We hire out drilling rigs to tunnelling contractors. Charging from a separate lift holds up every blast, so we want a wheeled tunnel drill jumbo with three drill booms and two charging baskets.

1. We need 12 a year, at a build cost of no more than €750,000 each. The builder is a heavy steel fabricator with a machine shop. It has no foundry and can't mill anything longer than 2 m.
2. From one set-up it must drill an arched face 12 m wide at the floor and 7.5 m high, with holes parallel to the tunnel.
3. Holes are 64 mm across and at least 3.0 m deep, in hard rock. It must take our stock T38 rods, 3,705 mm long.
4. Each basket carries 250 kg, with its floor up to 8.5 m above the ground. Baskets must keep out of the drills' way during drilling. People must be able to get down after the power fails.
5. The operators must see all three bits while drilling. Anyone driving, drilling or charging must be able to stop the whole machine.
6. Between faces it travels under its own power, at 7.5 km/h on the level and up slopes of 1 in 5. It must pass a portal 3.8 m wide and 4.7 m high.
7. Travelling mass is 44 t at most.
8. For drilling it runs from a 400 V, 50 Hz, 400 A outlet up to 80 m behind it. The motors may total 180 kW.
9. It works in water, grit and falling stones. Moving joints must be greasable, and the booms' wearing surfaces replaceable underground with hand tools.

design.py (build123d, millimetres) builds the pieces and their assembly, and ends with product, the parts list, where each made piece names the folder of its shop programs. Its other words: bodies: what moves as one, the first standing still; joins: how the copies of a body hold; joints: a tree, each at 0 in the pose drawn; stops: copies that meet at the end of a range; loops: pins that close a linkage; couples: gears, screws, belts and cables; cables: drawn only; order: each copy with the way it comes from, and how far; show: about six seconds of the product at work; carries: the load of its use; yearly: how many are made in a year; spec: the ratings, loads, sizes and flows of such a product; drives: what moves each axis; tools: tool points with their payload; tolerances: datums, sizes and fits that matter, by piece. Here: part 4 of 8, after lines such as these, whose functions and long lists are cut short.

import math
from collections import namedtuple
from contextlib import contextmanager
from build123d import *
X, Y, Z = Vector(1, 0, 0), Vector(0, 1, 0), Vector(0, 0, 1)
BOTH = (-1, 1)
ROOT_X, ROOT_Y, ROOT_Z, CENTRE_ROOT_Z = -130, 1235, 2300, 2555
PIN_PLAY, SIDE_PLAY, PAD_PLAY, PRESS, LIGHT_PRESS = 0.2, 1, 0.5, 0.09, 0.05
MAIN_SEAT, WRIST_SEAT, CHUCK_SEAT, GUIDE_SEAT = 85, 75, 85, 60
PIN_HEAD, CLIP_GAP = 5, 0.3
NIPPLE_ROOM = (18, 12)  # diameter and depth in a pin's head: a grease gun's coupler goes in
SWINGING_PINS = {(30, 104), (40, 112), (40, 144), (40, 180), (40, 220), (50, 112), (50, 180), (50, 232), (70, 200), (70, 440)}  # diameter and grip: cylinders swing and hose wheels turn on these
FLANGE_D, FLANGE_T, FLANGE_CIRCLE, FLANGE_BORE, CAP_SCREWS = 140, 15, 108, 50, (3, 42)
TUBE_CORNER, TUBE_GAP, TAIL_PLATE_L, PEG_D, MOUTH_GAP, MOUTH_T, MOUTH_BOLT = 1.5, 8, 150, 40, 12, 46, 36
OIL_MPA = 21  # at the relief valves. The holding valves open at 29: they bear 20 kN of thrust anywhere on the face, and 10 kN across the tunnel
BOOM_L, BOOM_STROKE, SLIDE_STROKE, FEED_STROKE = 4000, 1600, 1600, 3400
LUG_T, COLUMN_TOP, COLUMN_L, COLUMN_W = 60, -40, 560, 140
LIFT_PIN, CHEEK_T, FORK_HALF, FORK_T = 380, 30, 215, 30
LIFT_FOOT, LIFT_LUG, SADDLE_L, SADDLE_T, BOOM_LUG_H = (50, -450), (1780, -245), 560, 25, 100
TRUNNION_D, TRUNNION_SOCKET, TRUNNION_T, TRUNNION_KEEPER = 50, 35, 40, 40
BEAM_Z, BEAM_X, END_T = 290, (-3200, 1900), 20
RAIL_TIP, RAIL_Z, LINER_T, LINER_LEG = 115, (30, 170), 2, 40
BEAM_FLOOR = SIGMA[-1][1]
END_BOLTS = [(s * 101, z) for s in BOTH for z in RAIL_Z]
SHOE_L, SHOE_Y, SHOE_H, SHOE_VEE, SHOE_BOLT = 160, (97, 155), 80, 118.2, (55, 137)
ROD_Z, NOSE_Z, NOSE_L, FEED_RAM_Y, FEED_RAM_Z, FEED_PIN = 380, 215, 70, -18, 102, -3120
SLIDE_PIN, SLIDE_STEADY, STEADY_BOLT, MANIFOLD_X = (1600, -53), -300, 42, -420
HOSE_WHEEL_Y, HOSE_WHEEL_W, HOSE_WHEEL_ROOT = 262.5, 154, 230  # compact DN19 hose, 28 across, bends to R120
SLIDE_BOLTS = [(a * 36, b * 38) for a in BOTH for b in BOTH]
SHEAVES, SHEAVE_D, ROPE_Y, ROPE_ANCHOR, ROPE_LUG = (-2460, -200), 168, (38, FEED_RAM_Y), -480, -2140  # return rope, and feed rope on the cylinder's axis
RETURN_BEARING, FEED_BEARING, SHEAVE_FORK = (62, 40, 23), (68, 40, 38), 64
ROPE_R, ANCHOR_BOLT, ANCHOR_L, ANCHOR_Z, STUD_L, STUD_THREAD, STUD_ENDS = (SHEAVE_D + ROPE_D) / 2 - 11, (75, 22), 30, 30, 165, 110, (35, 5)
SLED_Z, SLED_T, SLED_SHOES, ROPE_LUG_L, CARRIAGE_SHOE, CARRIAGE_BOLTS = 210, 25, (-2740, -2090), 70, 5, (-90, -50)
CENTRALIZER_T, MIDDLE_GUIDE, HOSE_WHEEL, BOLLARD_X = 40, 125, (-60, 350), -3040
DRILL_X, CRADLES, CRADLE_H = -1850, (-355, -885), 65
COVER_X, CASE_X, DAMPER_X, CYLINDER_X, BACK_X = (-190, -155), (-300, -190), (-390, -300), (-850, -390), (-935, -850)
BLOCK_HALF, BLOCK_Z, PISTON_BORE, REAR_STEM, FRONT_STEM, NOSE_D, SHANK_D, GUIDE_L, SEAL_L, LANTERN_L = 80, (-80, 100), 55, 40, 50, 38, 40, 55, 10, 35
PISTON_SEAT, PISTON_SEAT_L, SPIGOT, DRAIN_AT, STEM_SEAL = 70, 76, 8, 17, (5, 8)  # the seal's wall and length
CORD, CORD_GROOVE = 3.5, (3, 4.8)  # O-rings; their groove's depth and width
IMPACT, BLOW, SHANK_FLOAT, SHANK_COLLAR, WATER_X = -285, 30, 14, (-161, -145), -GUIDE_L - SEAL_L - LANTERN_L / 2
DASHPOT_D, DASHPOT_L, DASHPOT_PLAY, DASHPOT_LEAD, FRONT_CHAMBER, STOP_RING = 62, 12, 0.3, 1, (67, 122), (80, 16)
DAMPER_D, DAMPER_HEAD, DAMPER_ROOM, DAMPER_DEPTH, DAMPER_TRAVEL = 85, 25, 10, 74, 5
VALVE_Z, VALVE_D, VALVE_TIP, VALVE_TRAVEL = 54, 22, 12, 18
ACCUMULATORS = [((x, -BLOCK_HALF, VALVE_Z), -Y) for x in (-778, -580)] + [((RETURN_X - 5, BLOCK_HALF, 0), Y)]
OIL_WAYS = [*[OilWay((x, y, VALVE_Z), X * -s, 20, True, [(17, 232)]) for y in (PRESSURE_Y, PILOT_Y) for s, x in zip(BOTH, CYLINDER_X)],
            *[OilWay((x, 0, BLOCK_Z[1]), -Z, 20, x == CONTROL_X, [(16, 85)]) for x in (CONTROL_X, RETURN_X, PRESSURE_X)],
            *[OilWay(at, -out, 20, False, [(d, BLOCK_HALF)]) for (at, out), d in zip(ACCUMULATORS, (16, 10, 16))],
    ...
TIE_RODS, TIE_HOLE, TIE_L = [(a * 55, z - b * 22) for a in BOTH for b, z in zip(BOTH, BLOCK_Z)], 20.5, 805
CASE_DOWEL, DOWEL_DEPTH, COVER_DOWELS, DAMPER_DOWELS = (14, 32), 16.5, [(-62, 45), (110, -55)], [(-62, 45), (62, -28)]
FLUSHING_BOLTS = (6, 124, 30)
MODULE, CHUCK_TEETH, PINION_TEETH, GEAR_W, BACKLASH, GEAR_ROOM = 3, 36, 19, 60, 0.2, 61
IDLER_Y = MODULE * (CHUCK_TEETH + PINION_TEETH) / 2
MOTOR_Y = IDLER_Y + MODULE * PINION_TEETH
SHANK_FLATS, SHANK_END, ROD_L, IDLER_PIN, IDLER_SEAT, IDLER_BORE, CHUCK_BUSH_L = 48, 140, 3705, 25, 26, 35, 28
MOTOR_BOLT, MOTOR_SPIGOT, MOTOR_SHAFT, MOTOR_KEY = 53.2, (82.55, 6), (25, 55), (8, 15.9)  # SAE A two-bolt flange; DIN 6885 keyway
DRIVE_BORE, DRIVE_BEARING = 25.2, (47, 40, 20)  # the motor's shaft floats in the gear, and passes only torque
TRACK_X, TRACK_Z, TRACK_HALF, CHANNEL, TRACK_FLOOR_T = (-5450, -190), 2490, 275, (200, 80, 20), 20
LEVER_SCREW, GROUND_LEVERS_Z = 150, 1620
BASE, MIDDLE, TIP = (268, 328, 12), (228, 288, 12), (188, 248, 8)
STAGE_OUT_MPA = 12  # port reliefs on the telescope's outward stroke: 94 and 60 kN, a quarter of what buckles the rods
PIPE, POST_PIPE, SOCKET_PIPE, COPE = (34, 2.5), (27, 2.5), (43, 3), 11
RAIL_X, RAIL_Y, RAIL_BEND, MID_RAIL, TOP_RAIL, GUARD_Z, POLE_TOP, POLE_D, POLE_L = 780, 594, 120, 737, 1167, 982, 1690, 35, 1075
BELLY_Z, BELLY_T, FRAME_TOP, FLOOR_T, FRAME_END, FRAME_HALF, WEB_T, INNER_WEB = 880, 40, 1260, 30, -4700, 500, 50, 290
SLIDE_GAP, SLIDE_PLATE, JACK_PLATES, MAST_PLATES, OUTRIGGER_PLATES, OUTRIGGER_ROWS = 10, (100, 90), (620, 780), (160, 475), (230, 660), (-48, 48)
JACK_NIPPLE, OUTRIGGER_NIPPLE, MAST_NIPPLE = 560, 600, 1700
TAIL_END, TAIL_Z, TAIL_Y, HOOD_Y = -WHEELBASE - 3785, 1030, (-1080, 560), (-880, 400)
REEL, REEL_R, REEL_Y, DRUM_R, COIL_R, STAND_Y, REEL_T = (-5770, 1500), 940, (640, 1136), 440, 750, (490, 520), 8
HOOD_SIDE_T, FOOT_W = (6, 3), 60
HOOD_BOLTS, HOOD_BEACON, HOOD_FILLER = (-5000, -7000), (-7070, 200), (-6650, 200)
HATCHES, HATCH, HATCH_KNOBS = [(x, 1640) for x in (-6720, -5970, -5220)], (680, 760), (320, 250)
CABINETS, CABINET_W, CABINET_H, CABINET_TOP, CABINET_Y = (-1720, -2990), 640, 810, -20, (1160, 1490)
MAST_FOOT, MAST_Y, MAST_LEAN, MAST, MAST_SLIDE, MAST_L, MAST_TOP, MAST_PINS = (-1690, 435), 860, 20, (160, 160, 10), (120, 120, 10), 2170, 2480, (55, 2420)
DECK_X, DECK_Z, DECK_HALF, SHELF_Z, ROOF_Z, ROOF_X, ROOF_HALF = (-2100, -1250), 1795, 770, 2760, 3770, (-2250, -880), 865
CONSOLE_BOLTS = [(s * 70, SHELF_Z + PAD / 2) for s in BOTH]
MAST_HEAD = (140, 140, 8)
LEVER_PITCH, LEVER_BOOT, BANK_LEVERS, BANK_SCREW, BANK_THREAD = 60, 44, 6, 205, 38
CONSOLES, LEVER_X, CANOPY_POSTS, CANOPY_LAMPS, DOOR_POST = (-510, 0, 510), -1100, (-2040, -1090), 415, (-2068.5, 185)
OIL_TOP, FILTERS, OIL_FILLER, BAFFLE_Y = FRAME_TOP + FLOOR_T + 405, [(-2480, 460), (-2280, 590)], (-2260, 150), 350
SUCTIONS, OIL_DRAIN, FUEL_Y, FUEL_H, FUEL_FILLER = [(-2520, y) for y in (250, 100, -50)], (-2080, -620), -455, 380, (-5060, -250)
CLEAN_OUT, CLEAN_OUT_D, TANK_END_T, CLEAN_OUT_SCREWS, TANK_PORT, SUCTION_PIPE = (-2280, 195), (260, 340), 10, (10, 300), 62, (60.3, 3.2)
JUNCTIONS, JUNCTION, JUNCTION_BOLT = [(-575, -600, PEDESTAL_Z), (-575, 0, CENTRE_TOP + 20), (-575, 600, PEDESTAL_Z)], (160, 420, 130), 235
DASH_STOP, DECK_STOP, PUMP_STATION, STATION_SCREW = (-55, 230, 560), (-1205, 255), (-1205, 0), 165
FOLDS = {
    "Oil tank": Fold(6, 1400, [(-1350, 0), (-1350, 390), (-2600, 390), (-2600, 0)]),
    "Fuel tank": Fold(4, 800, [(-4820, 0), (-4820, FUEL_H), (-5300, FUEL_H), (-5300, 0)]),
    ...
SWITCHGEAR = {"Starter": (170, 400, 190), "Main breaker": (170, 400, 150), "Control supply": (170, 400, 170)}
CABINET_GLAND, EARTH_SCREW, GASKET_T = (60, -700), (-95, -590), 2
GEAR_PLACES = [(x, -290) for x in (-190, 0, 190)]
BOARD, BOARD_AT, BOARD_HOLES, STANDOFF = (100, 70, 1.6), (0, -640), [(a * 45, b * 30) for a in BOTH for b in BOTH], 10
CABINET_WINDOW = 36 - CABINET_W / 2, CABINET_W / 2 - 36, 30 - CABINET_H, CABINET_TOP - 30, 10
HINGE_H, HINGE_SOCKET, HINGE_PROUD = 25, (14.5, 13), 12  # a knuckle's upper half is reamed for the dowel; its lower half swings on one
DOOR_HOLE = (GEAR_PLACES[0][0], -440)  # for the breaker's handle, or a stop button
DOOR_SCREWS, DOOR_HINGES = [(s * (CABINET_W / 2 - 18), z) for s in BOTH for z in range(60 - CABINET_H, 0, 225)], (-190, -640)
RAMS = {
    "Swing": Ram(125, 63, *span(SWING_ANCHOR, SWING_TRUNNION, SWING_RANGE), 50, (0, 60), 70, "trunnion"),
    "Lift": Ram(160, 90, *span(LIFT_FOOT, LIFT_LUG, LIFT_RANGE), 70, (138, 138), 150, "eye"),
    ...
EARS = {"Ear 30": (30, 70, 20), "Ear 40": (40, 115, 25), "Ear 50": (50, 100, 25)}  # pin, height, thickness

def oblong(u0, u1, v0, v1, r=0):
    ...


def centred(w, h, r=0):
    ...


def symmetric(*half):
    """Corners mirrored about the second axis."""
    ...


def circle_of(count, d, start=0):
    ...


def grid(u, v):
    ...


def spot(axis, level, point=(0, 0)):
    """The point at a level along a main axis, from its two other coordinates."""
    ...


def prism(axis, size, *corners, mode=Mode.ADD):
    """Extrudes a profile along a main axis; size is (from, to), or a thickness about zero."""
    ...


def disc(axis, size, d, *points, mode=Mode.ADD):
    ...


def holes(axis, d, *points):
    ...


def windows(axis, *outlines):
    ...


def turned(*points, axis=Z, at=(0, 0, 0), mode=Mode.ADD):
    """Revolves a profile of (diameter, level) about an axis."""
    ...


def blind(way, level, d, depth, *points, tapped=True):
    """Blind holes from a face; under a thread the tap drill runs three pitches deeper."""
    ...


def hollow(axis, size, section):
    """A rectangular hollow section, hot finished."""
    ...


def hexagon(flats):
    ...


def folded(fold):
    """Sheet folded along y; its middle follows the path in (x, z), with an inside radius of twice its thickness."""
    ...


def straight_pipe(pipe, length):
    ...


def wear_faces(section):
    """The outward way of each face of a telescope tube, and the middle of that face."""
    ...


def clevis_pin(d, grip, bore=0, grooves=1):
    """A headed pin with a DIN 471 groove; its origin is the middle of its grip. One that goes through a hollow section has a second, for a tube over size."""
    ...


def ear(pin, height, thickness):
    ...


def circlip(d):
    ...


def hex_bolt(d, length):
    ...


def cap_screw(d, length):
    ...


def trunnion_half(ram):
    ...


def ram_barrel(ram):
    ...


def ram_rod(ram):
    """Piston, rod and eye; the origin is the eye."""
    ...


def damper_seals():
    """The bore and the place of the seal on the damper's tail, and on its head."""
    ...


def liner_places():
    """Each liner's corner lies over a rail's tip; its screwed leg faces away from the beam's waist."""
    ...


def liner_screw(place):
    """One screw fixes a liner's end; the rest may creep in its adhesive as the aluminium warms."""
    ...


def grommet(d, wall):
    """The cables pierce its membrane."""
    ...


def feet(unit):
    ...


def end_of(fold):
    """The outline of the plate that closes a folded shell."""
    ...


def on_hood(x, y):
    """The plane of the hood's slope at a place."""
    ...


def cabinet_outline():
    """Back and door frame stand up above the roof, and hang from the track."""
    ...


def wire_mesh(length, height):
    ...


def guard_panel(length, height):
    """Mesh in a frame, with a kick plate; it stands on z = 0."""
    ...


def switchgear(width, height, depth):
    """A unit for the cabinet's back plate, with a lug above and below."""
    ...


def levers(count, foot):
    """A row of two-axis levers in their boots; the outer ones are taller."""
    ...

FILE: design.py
def make_right_hood_side():
    with BuildPart() as p:
        prism(Y, HOOD_SIDE_T[1], *end_of(FOLDS["Hood"]), (FOLDS["Hood"].path[0][0], TAIL_Z))
        windows(Y, ((*REEL, 150), (REEL[0], 900, 150)))
    return p.part


def make_hood_foot():
    with BuildPart() as p:
        prism(Z, (0, 8), *centred(100, FOOT_W))
        holes(Z, 17.5)
    return p.part


def make_hood_hatch():
    """It comes off by hand for the daily checks and for fuelling."""
    with BuildPart() as p:
        prism(Y, 2, *centred(*HATCH, 30))
        windows(Y, *[oblong(x - 20, x + 20, -275, 275, 15) for x in range(-200, 300, 100)])
        holes(Y, 9, *grid(*HATCH_KNOBS))
    return p.part


def make_hatch_knob():
    with BuildPart() as p:
        turned((0, -16), (8, -16), (8, 0), (18, 0), (18, 13), (0, 13))
        prism(Z, (13, 25), *[(*at, 5) for at in circle_of(7, 30)])
    return p.part


def make_beacon_pad():
    with BuildPart() as p:
        slope = on_hood(*HOOD_BEACON).x_dir
        prism(Y, 50, *[(s * 50, s * 50 * slope.Z / slope.X) for s in BOTH], (50, 40), (-50, 40))
        blind(-Z, 40, 12, 16)
    return p.part


# Machinery

def make_oil_tank():
    with BuildPart() as p:
        folded(FOLDS["Oil tank"])
        holes(Z, TANK_PORT, *FILTERS, OIL_FILLER, *[(x + (TANK_PORT - SUCTION_PIPE[0]) / 2, y) for x, y in SUCTIONS])
    return p.part


def make_oil_tank_end():
    with BuildPart() as p:
        prism(Y, TANK_END_T, *end_of(FOLDS["Oil tank"]))
        holes(Y, CLEAN_OUT_D[0], CLEAN_OUT)
        holes(Y, 8, *[(CLEAN_OUT[0] + x, CLEAN_OUT[1] + z) for x, z in circle_of(*CLEAN_OUT_SCREWS)])
    return p.part


def make_oil_tank_floor():
    with BuildPart() as p:
        prism(Z, (0, 12), *oblong(-2615, -1335, -720, 720))
        holes(Z, 20, OIL_DRAIN)
    return p.part


def make_clean_out_cover():
    with BuildPart() as p:
        disc(Z, (0, 6), CLEAN_OUT_D[1])
        prism(Z, (6, 22), *centred(36, 250, 16))  # level gauge
        holes(Z, 9, *circle_of(*CLEAN_OUT_SCREWS))
    return p.part


def make_suction_pipe():
    with BuildPart() as p:
        straight_pipe(SUCTION_PIPE, 360)
    return p.part


def make_oil_filter():
    with BuildPart() as p:
        turned((0, -280), (60, -280), (60, 0), (170, 0), (170, 70), (140, 75), (140, 330), (0, 345))
    return p.part


def make_fuel_tank():
    with BuildPart() as p:
        folded(FOLDS["Fuel tank"])
        holes(Z, TANK_PORT, FUEL_FILLER)
        holes(Z, 13, (-5220, -150))
    return p.part


def make_fuel_tank_end():
    with BuildPart() as p:
        prism(Y, 4, *end_of(FOLDS["Fuel tank"]))
    return p.part


def make_filler_neck():
    with BuildPart() as p:
        turned((60, 0), (70, 0), (70, 60), (90, 60), (90, 85), (0, 85), (0, 60), (60, 60))
    return p.part


def make_power_pack():
    with BuildPart() as p:
        feet("Power pack")
        prism(Z, (15, 90), *oblong(-600, -50, -200, 200))
        turned((0, -740), (400, -740), (470, -690), (470, 60), (540, 70), (540, 100), (330, 300), (250, 305), (250, 560), (170, 565), (170, 730), (0, 730), axis=X, at=(0, 0, 290))
        prism(Z, (500, 640), *oblong(-300, -50, -120, 120, 15))
    return p.part


def make_oil_cooler():
    with BuildPart() as p:
        feet("Oil cooler")
        prism(Z, (15, 80), *centred(500, 120))
        turned((0, -500), (220, -500), (220, -440), (180, -440), (180, 440), (220, 440), (220, 500), (0, 500), axis=X, at=(0, 0, 145))
    return p.part


def make_compressor():
    with BuildPart() as p:
        feet("Compressor")
        disc(X, (-330, 40), 280, (0, 150))
        prism(Z, (15, 300), *oblong(40, 300, -140, 140, 30))
        disc(Z, (300, 470), 120, (170, -70), (170, 70))
    return p.part


def make_lubricator():
    with BuildPart() as p:
        feet("Lubricator")
        turned((0, 15), (150, 15), (150, 320), (50, 345), (50, 380), (0, 380))
    return p.part


def make_water_booster():
    with BuildPart() as p:
        feet("Water booster")
        turned((0, -300), (230, -300), (230, 40), (120, 50), (120, 100), (170, 105), (170, 300), (0, 300), axis=-Y, at=(0, 0, 125))
    return p.part


def make_battery():
    with BuildPart() as p:
        feet("Battery")
        prism(Z, (15, 250), *centred(510, 380, 15))
        prism(Z, (15, 130), *oblong(-80, 80, -290, -180, 10))  # fuse box
    return p.part


def make_engine():
    with BuildPart() as p:
        feet("Engine")
        prism(X, (-430, 400), *symmetric((170, 15), (260, 260), (260, 480), (170, 560), (130, 780, 30)))
        turned((0, 400), (500, 400), (480, 520), (260, 530), (260, 900), (0, 900), axis=X, at=(0, 0, 330))
        disc(X, (-200, 560), 260, (-290, 700))
        disc(Z, (700, 1500), 100, (450, -300))
        disc(X, (-580, -430), 520, (0, 480))  # fan shroud
        prism(X, (-720, -580), *oblong(-380, 380, 0, 900, 20))  # radiator
    return p.part

def make_air_receiver():
    with BuildPart() as p:
        feet("Air receiver")
        turned((0, 15), (320, 15), (320, 700), (220, 780), (0, 800))
    return p.part


def make_emergency_pump():
    with BuildPart() as p:
        feet("Emergency pump")
        turned((0, -170), (90, -170), (90, -70), (130, -65), (130, 160), (110, 175), (0, 175), axis=Y, at=(0, 0, 75))
    return p.part


def make_carrier_valve():
    with BuildPart() as p:
        feet("Carrier valve")
        prism(Z, (15, 200), *centred(200, 440, 10))
    return p.part


def make_hose_junction():
    with BuildPart() as p:
        prism(Z, (0, 15), *centred(JUNCTION[0], 2 * JUNCTION_BOLT + 50, 20))
        prism(Z, (15, JUNCTION[2]), *centred(*JUNCTION[:2], 10))
        holes(Z, 17.5, (0, -JUNCTION_BOLT), (0, JUNCTION_BOLT))
    return p.part


# Electrics

def make_back_grommet():
    return grommet(110, 8)


def make_side_grommet():
    return grommet(90, 3)


def make_door_gasket():
    with BuildPart() as p:
        prism(Y, (0, GASKET_T), *oblong(-CABINET_W / 2, CABINET_W / 2, -CABINET_H, CABINET_TOP - 6, 10))
        windows(Y, oblong(*CABINET_WINDOW))
        holes(Y, 9, *DOOR_SCREWS)
    return p.part


def make_cabinet_shell():
    """A side and the floor; turned over, the other side and the roof."""
    with BuildPart() as p:
        folded(FOLDS["Cabinet shell"])
        holes(X, 90, CABINET_GLAND, (CABINET_GLAND[0], CABINET_TOP - CABINET_H - CABINET_GLAND[1]))
    return p.part


def make_cabinet_back():
    with BuildPart() as p:
        prism(Y, (-8, 0), *cabinet_outline())
        holes(Y, 8, *[(x, z + s * 215) for x, z in GEAR_PLACES for s in BOTH], EARTH_SCREW)
        holes(Y, 3, *[(BOARD_AT[0] + x, BOARD_AT[1] + z) for x, z in BOARD_HOLES])
        holes(Y, 110, (-190, -700), (190, -700))
    return p.part


def make_door_frame():
    with BuildPart() as p:
        prism(Y, (0, 8), *cabinet_outline())
        windows(Y, oblong(*CABINET_WINDOW))
        holes(Y, 8, *DOOR_SCREWS)
    return p.part


def make_cabinet_door():
    with BuildPart() as p:
        prism(Y, (0, 3), *oblong(-CABINET_W / 2 - 1.5, CABINET_W / 2 + 1.5, -CABINET_H, CABINET_TOP - 6, 10))
        holes(Y, 9, *DOOR_SCREWS)
        holes(Y, 22.5, DOOR_HOLE)
    return p.part


def make_hinge_knuckle():
    with BuildPart() as p:
        prism(Z, (0, HINGE_H), (0, 0, 15), (20, -5), (20, 5))
        holes(Z, CASE_DOWEL[0])
        blind(Z, 0, *HINGE_SOCKET, tapped=False)
    return p.part


def make_starter():
    return switchgear(*SWITCHGEAR["Starter"])


def make_main_breaker():
    return switchgear(*SWITCHGEAR["Main breaker"])


def make_breaker_handle():
    with BuildPart() as p:
        end = SWITCHGEAR["Main breaker"][2] - (CABINET_Y[1] - CABINET_Y[0] + 11 + GASKET_T)
        turned((0, end), (12, end), (12, -20), (22, -20), (22, 0), (70, 0), (70, 15), (0, 15))
        prism(Z, (15, 40), *centred(22, 110, 8))
    return p.part


def make_small_starter():
    return switchgear(*SWITCHGEAR["Main breaker"])


def make_control_supply():
    return switchgear(*SWITCHGEAR["Control supply"])


def make_relay_board():
    with BuildPart() as p:
        prism(Z, (0, BOARD[2]), *centred(*BOARD[:2]))
        holes(Z, 3.2, *BOARD_HOLES)
    return p.part


def make_standoff():
    with BuildPart() as p:
        prism(Z, (0, STANDOFF), *hexagon(5.5))
        disc(Z, (-6, 0), 3)
        disc(Z, (STANDOFF - 7, STANDOFF), 3, mode=Mode.SUBTRACT)
    return p.part


def make_stop_button():
    with BuildPart() as p:
        turned((0, -45), (20, -45), (20, -20), (22, -20), (22, 0), (30, 0), (30, 18), (40, 20), (40, 30), (0, 34))
    return p.part


def make_button_nut():
    with BuildPart() as p:
        prism(Z, (0, 8), *hexagon(28))
        holes(Z, 22)
    return p.part


def make_pump_station():
    with BuildPart() as p:
        prism(Z, (0, 6), *centred(70, 2 * STATION_SCREW + 30, 8))
        prism(Z, (6, 55), *centred(70, 2 * STATION_SCREW - 30, 8))
        disc(Z, (55, 67), 24, *[(s * 16, y) for s in BOTH for y in range(-125, 150, 50)])
        holes(Z, 9, (0, -STATION_SCREW), (0, STATION_SCREW))
    return p.part


# Operator deck

def make_mast_tube():
    with BuildPart() as p:
        hollow(X, (0, MAST_L), MAST)
        holes(Y, 30, (MAST_PINS[0], 0))
        holes(Y, 8, (MAST_NIPPLE, 0))
    return p.part


def make_mast_bracket():
    with BuildPart() as p:
        hollow(Y, MAST_Y - MAST[0] / 2 - FRAME_HALF, (100, 220, 16))
    return p.part


def make_mast_pad():
    with BuildPart() as p:
        prism(Y, ROOT_Y - TRACK_HALF - MAST_Y - MAST[0] / 2, *centred(90, 240, 10))
    return p.part


def make_mast_slide():
    with BuildPart() as p:
        hollow(X, (110, MAST_TOP), MAST_SLIDE)
        holes(Y, 30, (MAST_PINS[1], 0))
        for axis in Y, Z:
            holes(axis, PEG_D, *[(x, 0) for x in MAST_PLATES])
    return p.part


def make_mast_head():
    with BuildPart() as p:
        hollow(X, (MAST_L + 10, MAST_TOP), MAST_HEAD)
        holes(Y, 30, (MAST_PINS[1], 0))
    return p.part


def make_deck_joist():
    with BuildPart() as p:
        hollow(X, DECK_X, (60, 80, 5))
    return p.part


def make_deck_bearer():
    with BuildPart() as p:
        hollow(Y, 2 * DECK_HALF - 120, (60, 80, 5))
    return p.part


def make_deck_cheek():
    with BuildPart() as p:
        prism(Y, 10, (-1600, DECK_Z - 6), (DECK_X[1], DECK_Z - 6), (-1180, 2100), (-790, 2600), (-790, SHELF_Z), (-1400, SHELF_Z))
    return p.part


def make_hose_comb():
    with BuildPart() as p:
        prism(Z, 8, *oblong(DECK_X[1] - 6, DECK_X[1] + 70, 30 - DECK_HALF, DECK_HALF - 30))
        windows(Z, *[oblong(DECK_X[1] + 6, DECK_X[1] + 58, y - 200, y + 200, 15) for y in CONSOLES])
    return p.part


def make_console_shelf():
    """The deck's floor, its front and the shelf for the levers, in one sheet."""
    with BuildPart() as p:
        folded(FOLDS["Console shelf"])
        windows(Z, *[[(LEVER_X + u, y + v, r) for u, v, r in centred(LEVER_BOOT + 8, BANK_LEVERS * LEVER_PITCH - 8, 24)] for y in CONSOLES])
        holes(Z, 11, *[(LEVER_X, y + s * BANK_SCREW) for y in CONSOLES for s in BOTH])
        holes(Z, 22.5, DECK_STOP, PUMP_STATION)
        holes(Z, SOCKET_PIPE[0] + 1, *[(DOOR_POST[0], s * DOOR_POST[1]) for s in BOTH])
        holes(Z, 8, *[(PUMP_STATION[0], s * STATION_SCREW) for s in BOTH])
    return p.part


def make_console_hood():
    with BuildPart() as p:
        folded(FOLDS["Console hood"])
        holes(X, 13.5, *CONSOLE_BOLTS)
    return p.part


def make_console_side():
    with BuildPart() as p:
        prism(Y, 3, *end_of(FOLDS["Console hood"]), (-1170, SHELF_Z))
    return p.part


def make_valve_bank():
    """Its own levers shift its spools, and stand up through the shelf."""
    with BuildPart() as p:
        prism(Z, (-200, 0), *oblong(-60, 220, -225, 225, 10))
        levers(BANK_LEVERS, 0)
        blind(-Z, 0, 10, BANK_THREAD, *[(0, s * BANK_SCREW) for s in BOTH])
    return p.part


def make_basket_levers():
    with BuildPart() as p:
        prism(Z, (0, 6), *centred(90, 2 * LEVER_SCREW + 30, 8))
        prism(Z, (6, 50), *centred(90, 2 * LEVER_SCREW - 30, 8))
        levers(4, 50)
        disc(Z, (50, 60), 18, *[(30, k * LEVER_PITCH) for k in (-1, 0, 1)])  # enable button, key switch and pump button
        holes(Z, 9, *[(0, s * LEVER_SCREW) for s in BOTH])
    return p.part


def make_canopy_post():
    with BuildPart() as p:
        hollow(Z, (DECK_Z - 86, ROOF_Z - 56), (100, 80, 5))
    return p.part


def make_door_post():
    with BuildPart() as p:
        straight_pipe(SOCKET_PIPE, ROOF_Z - DECK_Z)
    return p.part


def make_deck_rail():
    with BuildPart() as p:
        hollow(X, (0, 660), (40, 40, 4))
    return p.part


def make_roof_side():
    with BuildPart() as p:
        hollow(X, (ROOF_X[0] + 50, ROOF_X[1] - 50), (100, 50, 4))
    return p.part


def make_roof_end():
    with BuildPart() as p:
        hollow(Y, 2 * ROOF_HALF, (50, 50, 4))
    return p.part


def make_canopy_roof():
    with BuildPart() as p:
        prism(Z, (ROOF_Z - 6, ROOF_Z), *oblong(*ROOF_X, -ROOF_HALF, ROOF_HALF, 10))
    return p.part


def make_roof_rib():
    with BuildPart() as p:
        prism(X, 8, *symmetric((ROOF_HALF - 20, 0), (ROOF_HALF - 50, 160)))
        holes(X, 65, (-700, 95), (700, 95))
    return p.part


def make_deck_mesh():
    return wire_mesh(CANOPY_POSTS[1] - CANOPY_POSTS[0] - 50 - POLE_D / 2, 900)


def make_back_mesh():
    return guard_panel(2 * DOOR_POST[1] - SOCKET_PIPE[0], ROOF_Z - 6 - DECK_Z)


# Ears, pins, cylinders and fasteners by size

def make_bolt_m16x40():
    return hex_bolt(16, 40)


def make_bolt_m16x110():
    return hex_bolt(16, 110)


def make_bolt_m20x60():
    return hex_bolt(20, 60)


def make_bolt_m24x75():
    return hex_bolt(24, 75)


def make_circlip_30():
    return circlip(30)


def make_circlip_40():
    return circlip(40)


def make_circlip_50():
    return circlip(50)


def make_circlip_60():
    return circlip(60)


def make_circlip_70():
    return circlip(70)


def make_deck_cylinder_barrel():
    return ram_barrel(RAMS["Deck"])


def make_deck_cylinder_rod():
    return ram_rod(RAMS["Deck"])


def make_dump_cylinder_barrel():
    return ram_barrel(RAMS["Dump"])


def make_dump_cylinder_rod():
    return ram_rod(RAMS["Dump"])


def make_ear_30():
    return ear(*EARS["Ear 30"])


def make_ear_40():
    return ear(*EARS["Ear 40"])


def make_ear_50():
    return ear(*EARS["Ear 50"])


def make_feed_cylinder_barrel():
    return ram_barrel(RAMS["Feed"])


def make_feed_cylinder_rod():
    return ram_rod(RAMS["Feed"])


def make_feed_swing_cylinder_barrel():
    return ram_barrel(RAMS["Feed swing"])


def make_feed_swing_cylinder_rod():
    return ram_rod(RAMS["Feed swing"])


def make_first_stage_cylinder_barrel():
    return ram_barrel(RAMS["First stage"])


def make_first_stage_cylinder_rod():
    return ram_rod(RAMS["First stage"])


def make_jack_cylinder_barrel():
    return ram_barrel(RAMS["Jack"])


def make_jack_cylinder_rod():
    return ram_rod(RAMS["Jack"])


def make_level_cylinder_barrel():
    return ram_barrel(RAMS["Level"])


def make_level_cylinder_rod():
    return ram_rod(RAMS["Level"])


def make_lift_cylinder_barrel():
    return ram_barrel(RAMS["Lift"])


def make_lift_cylinder_rod():
    return ram_rod(RAMS["Lift"])


def make_luff_cylinder_barrel():
    return ram_barrel(RAMS["Luff"])


def make_luff_cylinder_rod():
    return ram_rod(RAMS["Luff"])


def make_master_cylinder_barrel():
    return ram_barrel(RAMS["Master"])


def make_master_cylinder_rod():
    return ram_rod(RAMS["Master"])


def make_outrigger_cylinder_barrel():
    return ram_barrel(RAMS["Outrigger"])


def make_outrigger_cylinder_rod():
    return ram_rod(RAMS["Outrigger"])


def make_pin_30x104():
    return clevis_pin(30, 104)


def make_pin_30x140():
    return clevis_pin(30, 140, grooves=2)


def make_pin_30x160():
    return clevis_pin(30, 160, grooves=2)


def make_pin_30x228():
    return clevis_pin(30, 228)  # the base section leaves no room for a second groove: this one is turned to suit its tube


def make_pin_30x310():
    return clevis_pin(30, 310)


def make_pin_30x350():
    return clevis_pin(30, 350, grooves=2)


def make_pin_30x410():
    return clevis_pin(30, 410, grooves=2)


def make_pin_40x64():
    return clevis_pin(40, 64)


def make_pin_40x112():
    return clevis_pin(40, 112)


def make_pin_40x144():
    return clevis_pin(40, 144)


def make_pin_40x180():
    return clevis_pin(40, 180, grooves=2)


def make_pin_40x220():
    return clevis_pin(40, 220, grooves=2)


def make_pin_40x268():
    return clevis_pin(40, 268, grooves=2)


def make_pin_50x112():
    return clevis_pin(50, 112)


def make_pin_50x180():
    return clevis_pin(50, 180)


def make_pin_50x232():
    return clevis_pin(50, 232)


def make_pin_60x180():
    return clevis_pin(60, 180, grooves=2)


def make_pin_60x220():
    return clevis_pin(60, 220, grooves=2)


def make_pin_70x200():
    return clevis_pin(70, 200)


def make_pin_70x440():
    return clevis_pin(70, 440)


def make_reach_cylinder_barrel():
    return ram_barrel(RAMS["Reach"])


def make_reach_cylinder_rod():
    return ram_rod(RAMS["Reach"])


def make_screw_m3x6():
    return cap_screw(3, 6)


def make_screw_m8x14():
    return cap_screw(8, 14)


def make_screw_m10x40():
    return cap_screw(10, 40)


def make_screw_m12x35():
    return cap_screw(12, 35)


def make_screw_m12x100():
    return cap_screw(12, 100)


def make_screw_m20x60():
    return cap_screw(20, 60)


def make_second_stage_cylinder_barrel():
    return ram_barrel(RAMS["Second stage"])


def make_second_stage_cylinder_rod():
    return ram_rod(RAMS["Second stage"])


def make_slew_cylinder_barrel():
    return ram_barrel(RAMS["Slew"])


def make_slew_cylinder_rod():
    return ram_rod(RAMS["Slew"])


def make_slide_cylinder_barrel():
    return ram_barrel(RAMS["Slide"])


def make_slide_cylinder_rod():
    return ram_rod(RAMS["Slide"])


def make_steering_cylinder_barrel():
    return ram_barrel(RAMS["Steering"])


def make_steering_cylinder_rod():
    return ram_rod(RAMS["Steering"])


def make_swing_cylinder_barrel():
    return ram_barrel(RAMS["Swing"])


def make_swing_cylinder_rod():
    return ram_rod(RAMS["Swing"])


def make_swivel_cylinder_barrel():
    return ram_barrel(RAMS["Swivel"])


def make_swivel_cylinder_rod():
    return ram_rod(RAMS["Swivel"])


def make_tilt_cylinder_barrel():
    return ram_barrel(RAMS["Tilt"])


def make_tilt_cylinder_rod():
    return ram_rod(RAMS["Tilt"])


# Layout: where each copy sits, what it moves with, what holds it and the way it goes in

PLACES, BODIES, JOINS, JOINTS, LOOPS, COUPLES, STOPS, DRIVES, TOOLS, CABLES, LINKS = {}, {}, [], [], [], [], [], [], [], [], {}
STEPS, EYES = [[]], {}


def aim(at, z, x=None):
    """The place of a piece whose own z points along z."""
    return Plane(at, x_dir=x or (Y if abs(z.X) > 0.9 else X), z_dir=z).location


def listed(vector):
    return [round(v, 12) + 0.0 for v in (vector.X, vector.Y, vector.Z)]


class Link:
    """A body, and the frame in which its pieces are laid out."""

    def __init__(self, body, frame, joint=None):
        self.body, self.frame, self.joint = body, frame, joint
        BODIES.setdefault(body, [])
        LINKS.setdefault(body, self)

    def point(self, at):
        return (self.frame * Pos(Vector(at))).position

    def way(self, along):
        return (self.point(along) - self.frame.position).normalized()

    def moved(self, place):
        return Link(self.body, self.frame * place, self.joint)

    def put(self, piece, place=(0, 0, 0), way=Z, travel=600, together=False, **joins):
        """Adds a copy that comes in from way, in a step of its own or together with the last; joins: weld=..., press=..."""
        PLACES.setdefault(piece, []).append(self.frame * (place if isinstance(place, Location) else Pos(Vector(place))))
        copy = f"{piece}-{len(PLACES[piece])}"
        BODIES[self.body].append(copy)
        if together:
            STEPS[-1][-1]["put"].append(copy)
        else:
            self.step(copy, way, travel)
        for kind, others in joins.items():
            JOINS.extend([copy, other, kind] for other in ([others] if isinstance(others, str) else others))
        return copy

    def step(self, what, way, travel):
        """way is a direction, or a list of moves from the place outward."""
        route = {"path": [listed(self.way(move) * move.length) for move in way]} if isinstance(way, list) else {"from": listed(self.way(way)), "travel": travel}
        STEPS[-1].append({"put": [what], **(route if STEPS[-1] else {})})

    @contextmanager
    def group(self, name, way=Z, travel=1500):
        """What is put inside is built aside, and goes in as one."""
        STEPS.append([])
        yield
        steps = STEPS.pop()
        STEPS[-1].append({"group": name, "steps": steps})
        self.step("@" + name, way, travel)

    def child(self, name, kind, at, axis, move, value, limits, **words):
        joint = {"name": name, "type": kind, "on": self.body, "moves": name, "at": listed(self.point(at)), "axis": listed(self.way(axis)), **words}
        if limits:
            joint["range"] = [round(end - value, 3) for end in limits]
        JOINTS.append(joint)
        return Link(name, self.frame * Pos(Vector(at)) * move, joint)

    def hinge(self, name, at, axis, value=0, limits=None, **words):
        return self.child(name, "hinge", at, axis, Location((0, 0, 0), axis, value), value, limits, **words)

    def slide(self, name, at, axis, value, stroke, **words):
        return self.child(name, "slide", at, axis, Pos(axis * value), value, (0, stroke), **words)

    def screws(self, piece, way, level, points, singly=False, lift=10):
        """Screws whose heads bear at a level along a main axis, and face way."""
        return [self.put(piece, aim(spot(way, level, p), way), way, int(piece.split(",")[0].rpartition("x")[2]) + lift, k > 0 and not singly) for k, p in enumerate(points)]

    def clip(self, d, at, way, on):
        self.put(f"Circlip {d}", aim(at, -way), way, 15, snap=on)

    def pin(self, d, grip, at, way, *onward):
        pin = self.put(f"Pin {d}x{grip:g}", aim(at, way), [way * (grip + 30), *onward] if onward else way, grip + 30)
        self.clip(d, Vector(at) - way * (grip / 2 + CLIP_GAP + 0.1), -way, pin)
        if (d, grip) in SWINGING_PINS:
            self.nipple(Vector(at) + way * (grip / 2 + PIN_HEAD - NIPPLE_ROOM[1]), way)

    def flanged_pin(self, piece, at, way):
        with self.group(f"{piece.lower()} {len(PLACES.get(piece, [])) + 1}", way, 720):
            self.put("Pin flange", aim(at, way), way, 30, weld=self.put(piece, aim(at, way)))
        self.moved(aim(at, way)).screws("Screw M12x35, thread lock", Z, FLANGE_T, circle_of(3, FLANGE_CIRCLE))

    def bushes(self, piece, at, axis, spread, hub):
        for s in BOTH:
            self.put(piece, aim(Vector(at) + axis * s * spread / 2, axis * s), axis * s, 100, press=hub)

    def nipple(self, at, way):
        self.put("Grease nipple", aim(at, way), way, 20)

    def lifting_eye(self, at, on, piece="Ear 30"):
        self.put(piece, aim(Vector(at) + Z * EARS[piece][1], X, -Z), weld=on)

    def hose_eye(self, at, on):
        """The bundle goes through it from one side of the boom to the other."""
        self.put("Ring eye", aim(at, Z, Y), weld=on)
        EYES[self.body] = self, Vector(at)

    def handle(self, at, way, on):
        self.put("Grab handle", aim(at, way.cross(Z), way), way, 100, weld=on)

    def collar(self, piece, x, tube):
        for s in BOTH:
            self.put(piece, flipped(X * x, s), (Y + Z) * s, 100, weld=tube)

    def clevis(self, piece, at, axis, foot, eye, on):
        """Two ears either side of a cylinder's eye, their feet toward foot."""
        for s in BOTH:
            self.put(piece, aim(Vector(at) + axis * s * (eye / 2 + SIDE_PLAY + EARS[piece][2] / 2), foot.cross(axis), foot), -foot, 150, weld=on)


def drive(link, by, rated, speed, peak=None, brake=True):
    DRIVES.append({"joint": link.body, "by": list(by), "rated": round(rated), "peak": round(peak or rated), "speed": speed, "brake": brake})


def force(ram, pull=False):
    return OIL_MPA * math.pi / 4 * (ram.bore ** 2 - pull * ram.rod ** 2)


def swinging_ram(kind, name, driven, foot_link, foot, eye_link, eye, axis, way, travel=400):
    """A cylinder that turns the driven link: a hinge, a slide and a pin that closes the loop. Gives its two copies and its least lever in metres."""
    ram, a, b, across = RAMS[kind], foot_link.point(foot), eye_link.point(eye), foot_link.way(axis)
    pivot, (low, high) = Axis(driven.joint["at"], driven.joint["axis"]), driven.joint["range"]
    lines = [pivot.position + (b - pivot.position).rotate(pivot, (1 if eye_link.body == driven.body else -1) * (low + (high - low) * k / 30)) - a for k in range(31)]
    turns = [0] + [math.degrees(math.atan2((b - a).cross(v).dot(across), (b - a).dot(v))) for v in lines]
    lengths = [v.length for v in lines]
    length, along = (b - a).length, (b - a).normalized()
    barrel = Link(foot_link.body, aim(a, along.cross(across), along)).hinge(f"{name} barrel", (0, 0, 0), Y, 0, (min(turns) - 0.02, max(turns) + 0.02))
    rod = barrel.child(f"{name} rod", "slide", X * length, X, Pos(), length, (min(lengths), max(lengths)))
    LOOPS.append({"between": [rod.body, eye_link.body], "at": listed(b), "axis": listed(across)})
    pair = barrel.put(f"{kind} cylinder barrel", way=way, travel=travel), rod.put(f"{kind} cylinder rod", together=True)
    return pair, min(abs((a - pivot.position).cross(v.normalized()).dot(across)) for v in lines) / 1000


def level_lever(foot, lug):
    """A lifting cylinder's lever in metres with its boom level, where the load is greatest."""
    return Vector(foot).cross(Vector(lug)).length / math.dist(foot, lug) / 1000


def straight_ram(kind, driven, foot_link, foot, eye_link, eye, along, speed, way, travel, up=Z):
    """A cylinder along a slide; its stroke ends are the stops."""
    pair = foot_link.put(f"{kind} cylinder barrel", aim(foot, up, along), way, travel), eye_link.put(f"{kind} cylinder rod", aim(eye, up, along), together=True)
    STOPS.extend({"joint": driven.body, "at": end, "between": list(pair)} for end in driven.joint["range"])
    if speed:
        ram = RAMS[kind]
        push = force(ram) * (STAGE_OUT_MPA / OIL_MPA if ram.steady is TIP else 1)
        drive(driven, pair, force(ram, True) if ram.steady is TIP else push, speed, push)  # a telescope is rated by its pull
    return pair


def pegged_plates(link, piece, tube, section, levels, lead=0, rows=(0,), faces=4):
    for x in levels:
        for out, face in wear_faces(section)[:faces]:
            for row in rows:
                place = aim(X * (x + lead * abs(out.Y)) + face + out.cross(X) * row, out)
                link.put(piece, place, out, 30, press=link.put("Wear plate peg", place, out, 30, press=tube))


def tail_wear_plates(link, tube, section, tail, lead=0):
    pegged_plates(link, "Tail wear plate", tube, section, [tail + TAIL_PLATE_L / 2], lead)


def mouth_wear_plates(link, section, x):
    for out, face in wear_faces(section):
        side = link.moved(aim(X * x + face, out))
        side.put("Mouth wear plate", Z * PAD_PLAY, X, 130)
        side.screws("Bolt M16x40, thread lock", Z, MOUTH_T, [(0, s * MOUTH_BOLT) for s in BOTH])
    link.nipple((x, 0, -section[1] / 2 - MOUTH_T), -Z)


def boom_lugs(link, piece, at, ram, tube, hand=1):
    plate = link.put(piece, flipped(spot(Y, 0, at) + Z * (BOOM_LUG_H + SADDLE_T / 2), hand), -Z, 150, weld=tube)
    for s in BOTH:
        link.put("Boom lug", spot(Y, s * ((ram.eyes[1] + CHEEK_T) / 2 + SIDE_PLAY), at), -Z, 150, weld=plate)
    return plate


def flipped(at, hand):
    """A plate's place on the right hand, or turned over on the left."""
    return Pos(Vector(at)) * Rot(90 - 90 * hand, 0, 0)


def facing(at, hand):
    return Pos(Vector(at)) * Rot(0, 0, 90 - 90 * hand)


def root_lugs(link, plate):
    for z in COLUMN_TOP + SIDE_PLAY + LUG_T / 2, COLUMN_TOP - COLUMN_L - SIDE_PLAY - LUG_T / 2:
        link.put("Root lug", Z * z, X, weld=plate)


def rock_drill(name, sled):
    """20 kW hydraulic drifter: the piston strikes the shank, which an orbital motor turns through an idler and the chuck."""
    drill = sled.moved(Pos(DRILL_X, 0, ROD_Z))
    mesh = CASE_X[1] - GEAR_ROOM / 2
    on_axis = lambda x, way=X: aim(X * x, way)
    bearing = lambda s: aim((mesh + s * ((GEAR_ROOM + DRIVE_BEARING[2]) / 2 + 1), MOTOR_Y, 0), X)
    piston = drill.slide(f"{name} percussion", X * -BLOW, X, BLOW - 5, BLOW, holds_by="load")  # oil turns it round short of its rear guide
    spool = drill.slide(f"{name} spool", Z * VALVE_Z, X, VALVE_TRAVEL / 2, VALVE_TRAVEL, holds_by="load")
    damper = drill.slide(f"{name} damper", (0, 0, 0), -X, 0, DAMPER_TRAVEL, holds_by="load")
    chuck = drill.hinge(f"{name} rotation", (mesh, 0, 0), X)
    shank = chuck.slide(f"{name} shank", X * -mesh, X, 1, SHANK_FLOAT, holds_by="load")
    idler = drill.hinge(f"{name} idler", (mesh, IDLER_Y, 0), X)
    rotor = drill.hinge(f"{name} rotation motor", (mesh, MOTOR_Y, 0), X)
    with drill.group(f"{name} rock drill", Z, 400):
        case = drill.put("Gear case")
        drill.put("Chuck bush", on_axis(CASE_X[1] - GEAR_ROOM - CHUCK_BUSH_L / 2), X, press=case)
        drill.put("Needle bearing", bearing(-1), X, press=case)
        drill.put("Idler pin", aim((CASE_X[1] + 14, IDLER_Y, 0), -X), X, press=case)
        for s, x, points in zip(BOTH, CASE_X, (DAMPER_DOWELS, COVER_DOWELS)):
            for at in points:
                drill.put("Case dowel", aim(spot(X, x, at), X), X * s, 50, press=case)
        for s in BOTH:
            idler.put("Needle cage", on_axis(s * GEAR_W / 4), X)
        gears = [rotor.put("Drive gear", on_axis(0), X), idler.put("Idler gear", on_axis(0), X), chuck.put("Chuck gear", on_axis(0), X)]
        with drill.group(f"{name} gear cover", X, 300):
            cover = drill.put("Gear cover")
            drill.put("Chuck bush", on_axis(COVER_X[0] + CHUCK_BUSH_L / 2), -X, press=cover)
            drill.put("Needle bearing", bearing(1), -X, press=cover)
        motor = drill.put("Rotation motor", (CASE_X[0], MOTOR_Y, 0), -X), rotor.put("Rotation motor shaft", X * (CASE_X[0] - mesh), together=True)
        drill.screws("Screw M12x35, thread lock", -X, CASE_X[0] - 14, [(MOTOR_Y, s * MOTOR_BOLT) for s in BOTH])
        drill.nipple((mesh, 0, BLOCK_Z[1]), Z)
        shank.put("Shank adapter", on_axis(0), X)
        with drill.group(f"{name} flushing head", X, 400):
            flushing = drill.put("Flushing head", on_axis(0))
            drill.put("Stop ring", on_axis(SHANK_COLLAR[1] + SHANK_FLOAT + STOP_RING[1] / 2), -X, 60, press=flushing)
        drill.screws("Screw M10x40, thread lock", X, -140, circle_of(*FLUSHING_BOLTS))
        drill.put(f"Rod seal {SHANK_D}", on_axis(2 * WATER_X + GUIDE_L + SEAL_L / 2), X, 400, press=flushing)
        drill.put("Lantern ring", on_axis(WATER_X), X, 400)
        drill.put(f"Rod seal {SHANK_D}", on_axis(-GUIDE_L - SEAL_L / 2, -X), X, 400, press=flushing)
        drill.put("Shank guide", on_axis(-GUIDE_L / 2), X, 400)
        drill.put("Set screw M10x20, thread lock", (-GUIDE_L / 2, 0, (GUIDE_SEAT - 5.1) / 2 + 20), Z, 40)
        with drill.group(f"{name} damper unit", -X, 400):
            drill.put("Damper housing")
            with damper.group(f"{name} damper piston", X, 200):
                damper.put("Damper piston", on_axis(0))
                for s, (bore, x) in zip(BOTH, damper_seals()):
                    damper.put(f"O-ring {bore - 2 * CORD_GROOVE[0]}", on_axis(x), X * s, 60)
        with drill.group(f"{name} percussion unit", -X, 700):
            drill.put("Drill cylinder")
            piston.put("Impact piston", on_axis(0), X, 700)
            for s, end, x, stem in zip(BOTH, ("Rear", "Front"), CYLINDER_X, (REAR_STEM, FRONT_STEM)):
                seat = drill.moved(on_axis(x, X * s))
                with seat.group(f"{name} {end.lower()} guide", Z, 250):
                    guide = seat.put(f"{end} piston guide")
                    seat.put(f"Stem seal {stem}", aim(Z * (SPIGOT - STEM_SEAL[1] / 2), -Z), Z, 30, press=guide)
                    seat.put(f"O-ring {PISTON_SEAT - 2 * CORD_GROOVE[0]}", Z * -6, Z, 40)
            spool.put("Valve spool", on_axis(0), -X)
            for way in OIL_WAYS:
                if way.plugged:
                    drill.put(f"Plug M{way.thread}", aim(way.mouth, -way.along), -way.along, 30)
        drill.put("Back head", way=-X)
        for at in TIE_RODS:
            drill.put("Tie rod", aim(spot(X, COVER_X[1] - 2, at), X), -X, TIE_L + 50)
            drill.put("Tie rod nut", aim(spot(X, BACK_X[0], at), -X), -X, 50)
        for at, out in ACCUMULATORS:
            drill.put("Accumulator", aim(at, out), out, 40)
    COUPLES.append({"follows": idler.body, "drive": chuck.body, "ratio": -CHUCK_TEETH / PINION_TEETH, "between": gears[1:]})
    COUPLES.append({"follows": rotor.body, "drive": idler.body, "ratio": -1, "between": gears[:2]})
    drive(chuck, motor, 577, 1500, brake=False)
    return shank


def shoes(link, x, z, screw_way):
    """A pair of shoes on one level of the beam's rails."""
    for s in BOTH:
        link.put("Slide shoe", facing((x, 0, z), s), Y * s, 120)
        link.screws("Screw M12x100, thread lock", screw_way, z + screw_way.Z * SHOE_H / 2, [(x + k * SHOE_BOLT[0], s * SHOE_BOLT[1]) for k in BOTH])


def rod_guide(link, x):
    guide = link.put("Rod guide", aim((x, 0, ROD_Z), -X), -X, 70)
    link.clip(70, (x + CENTRALIZER_T / 2 + CLIP_GAP + 0.1, 0, ROD_Z), X, guide)

def feed(name, hand, beam):
    """A cylinder in the beam moves two sheaves and the middle guide; ropes take the drill twice as far."""
    sled = beam.slide(f"{name} feed", (0, 0, 0), X, 0, FEED_STROKE)
    guide = beam.slide(f"{name} hose guide", (0, 0, 0), X, 0, FEED_STROKE / 2)
    extrusion = beam.put("Feed beam")
    for place in liner_places():  # bedded over their whole length in elastic adhesive, which also keeps grit and water from the aluminium
        beam.put("Rail liner", place.location, Y * math.copysign(1, place.origin.Y), 100, glue=extrusion)
        at, out = liner_screw(place)
        beam.put("Screw M8x14, thread lock", aim(at, out), out, 30)
    beam.put("Slide clevis", X * SLIDE_PIN[0], -Z)
    beam.screws("Screw M12x35, thread lock", Z, BEAM_FLOOR, [(SLIDE_PIN[0] + x, y) for x, y in SLIDE_BOLTS])
    beam.put("Slide steady", X * SLIDE_STEADY, -Z)
    beam.screws("Screw M12x35, thread lock", Z, BEAM_FLOOR, [(SLIDE_STEADY, s * STEADY_BOLT) for s in BOTH])
    beam.put("Hose manifold", facing((MANIFOLD_X, 0, 100), hand), Y * hand)
    beam.screws("Screw M10x40, thread lock", Y * hand, hand * 98, [(MANIFOLD_X + s * 70, 100) for s in BOTH])
    for s, y, rope in zip(BOTH, ROPE_Y, ("return", "feed")):  # the nuts set the ropes' tension
        anchor = beam.moved(facing((ROPE_ANCHOR, y, 0), s))
        with anchor.group(f"{name} {rope} rope end", [Y * -s * y, Z * 300]):
            anchor.put("Rope anchor", (ANCHOR_BOLT[0], 0, BEAM_FLOOR))
            with anchor.group(f"{name} {rope} rope stud", X, 100):
                anchor.put("Rope stud", aim((STUD_ENDS[0], 0, ANCHOR_Z), X))
                anchor.put("Rope nut", aim((ANCHOR_BOLT[0] + ANCHOR_L / 2, 0, ANCHOR_Z), X), -X, 90)
            anchor.put("Rope nut", aim((ANCHOR_BOLT[0] - ANCHOR_L / 2, 0, ANCHOR_Z), -X), -X, 50)
        anchor.screws("Screw M12x35, thread lock", -Z, 0, [(ANCHOR_BOLT[0], k * ANCHOR_BOLT[1]) for k in BOTH])
    back, front = (Vector(x, y, FEED_RAM_Z) for x, y in zip(SHEAVES, ROPE_Y))
    with beam.group(f"{name} feed cylinder", -X, 3300):
        pair = straight_ram("Feed", guide, guide, (FEED_PIN + RAMS["Feed"].closed, FEED_RAM_Y, FEED_RAM_Z), beam, (FEED_PIN, FEED_RAM_Y, FEED_RAM_Z), -X, 0, Z, 300)
        with guide.group(f"{name} return sheave", Y, 60):
            guide.put("Return sheave bearing", aim(back, Y), Y, 60, press=guide.put("Return sheave", aim(back, Y)))
        guide.clip(40, back + Y * (RETURN_BEARING[2] / 2 + CLIP_GAP + 0.1), Y, pair[0])
    beam.pin(30, 140, (FEED_PIN, 0, FEED_RAM_Z), Y)
    with guide.group(f"{name} feed sheave", Z, 300):
        guide.put("Feed sheave bearing", aim(front, Y), Y, 60, press=guide.put("Feed sheave", aim(front, Y)))
    guide.pin(40, SHEAVE_FORK, front, -Y, Y * -100)
    with guide.group(f"{name} guide carriage", Z, 300):
        plate = guide.put("Guide carriage", Z * SLED_Z)
        guide.put("Centralizer", X * MIDDLE_GUIDE, weld=plate)
        guide.put("Ear 40", aim((HOSE_WHEEL[0], hand * 172.5, HOSE_WHEEL[1]), X, -Z), weld=plate)
        rod_guide(guide, MIDDLE_GUIDE)
    guide.screws("Bolt M16x40, thread lock", Z, SLED_Z + SLED_T, [(x, FEED_RAM_Y) for x in CARRIAGE_BOLTS])
    shoes(guide, CARRIAGE_SHOE, RAIL_Z[1], -Z)
    guide.put("Hose wheel", aim((HOSE_WHEEL[0], hand * HOSE_WHEEL_Y, HOSE_WHEEL[1]), Y), Y * hand)
    guide.pin(40, 180, (HOSE_WHEEL[0], hand * (HOSE_WHEEL_Y - EARS["Ear 40"][2] / 2), HOSE_WHEEL[1]), Y * hand)
    with sled.group(f"{name} sled", Z, 500):
        plate = sled.put("Drill sled", Z * SLED_Z)
        for y in ROPE_Y:
            sled.put("Rope lug", (ROPE_LUG, y, SLED_Z), -Z, weld=plate)
        for x in CRADLES:
            sled.put("Drill cradle", (DRILL_X + x, 0, SLED_Z + SLED_T))
        string = rock_drill(name, sled)
        sled.screws("Bolt M16x110, thread lock", -Z, SLED_Z, [(DRILL_X + x, s * 25) for x in CRADLES for s in BOTH])
        sled.put("Hose wheel", (BOLLARD_X, 0, SLED_Z + SLED_T + PAD_PLAY + HOSE_WHEEL_W / 2))
        sled.pin(40, 180, (BOLLARD_X, 0, SLED_Z + 90), Z)
        for s, y in zip(BOTH, ROPE_Y):
            with sled.group(f"{name} sled stud {1 + (s > 0)}", X * s, 50):
                for piece, x in ("Rope stud", STUD_ENDS[1]), ("Rope nut", ROPE_LUG_L / 2):
                    sled.put(piece, aim((ROPE_LUG + s * x, y, FEED_RAM_Z + ROPE_R), X * s), X * -s, 60)
    for x in SLED_SHOES:
        shoes(sled, x, RAIL_Z[1], -Z)
    beam.put("Tail plate", X * (BEAM_X[0] - END_T / 2), -X)
    beam.screws("Screw M10x40, thread lock", -X, BEAM_X[0] - END_T, END_BOLTS)
    with beam.group(f"{name} feed nose", X, 300):
        plate = beam.put("Nose plate", X * (BEAM_X[1] + END_T / 2))
        beam.put("Centralizer", X * (BEAM_X[1] - CENTRALIZER_T / 2), -X, weld=plate)
        beam.put("Nose stem", aim((BEAM_X[1] + END_T, 0, NOSE_Z), X), X, weld=plate)
        rod_guide(beam, BEAM_X[1] - CENTRALIZER_T / 2)
    beam.screws("Screw M10x40, thread lock", X, BEAM_X[1] + END_T, END_BOLTS)
    beam.put("Nose pad", aim((BEAM_X[1] + END_T + NOSE_L, 0, NOSE_Z), X), X)
    string.put("Coupling sleeve", aim(X * SHANK_END, X), X, 200)
    string.put("Drill rod", aim(X * SHANK_END, X), X, 4000)
    bit = string.put("Button bit", aim(X * (SHANK_END + ROD_L), X), X)
    TOOLS.append({"on": bit, "at": listed(string.point(X * (SHANK_END + ROD_L + 50))), "payload_kg": 0})
    COUPLES.append({"follows": guide.body, "drive": sled.body, "ratio": 0.5, "cable": True})
    drive(sled, pair, 20000, 300, force(RAMS["Feed"]) / 2)


def bracket_level(kind):
    return trunnion_half(RAMS[kind]) + SIDE_PLAY + TRUNNION_T / 2


def trunnion_pins(link, kind, at, side):
    for s in BOTH:
        seat = link.moved(aim(Vector(at) + Z * s * (bracket_level(kind) + TRUNNION_T / 2), Z * s, Y * -side))
        seat.put("Trunnion pin", travel=85)
        seat.screws("Screw M12x35, thread lock", Z, 8, [(TRUNNION_KEEPER, 0)])
        seat.nipple(Z * (8 - NIPPLE_ROOM[1]), Z)
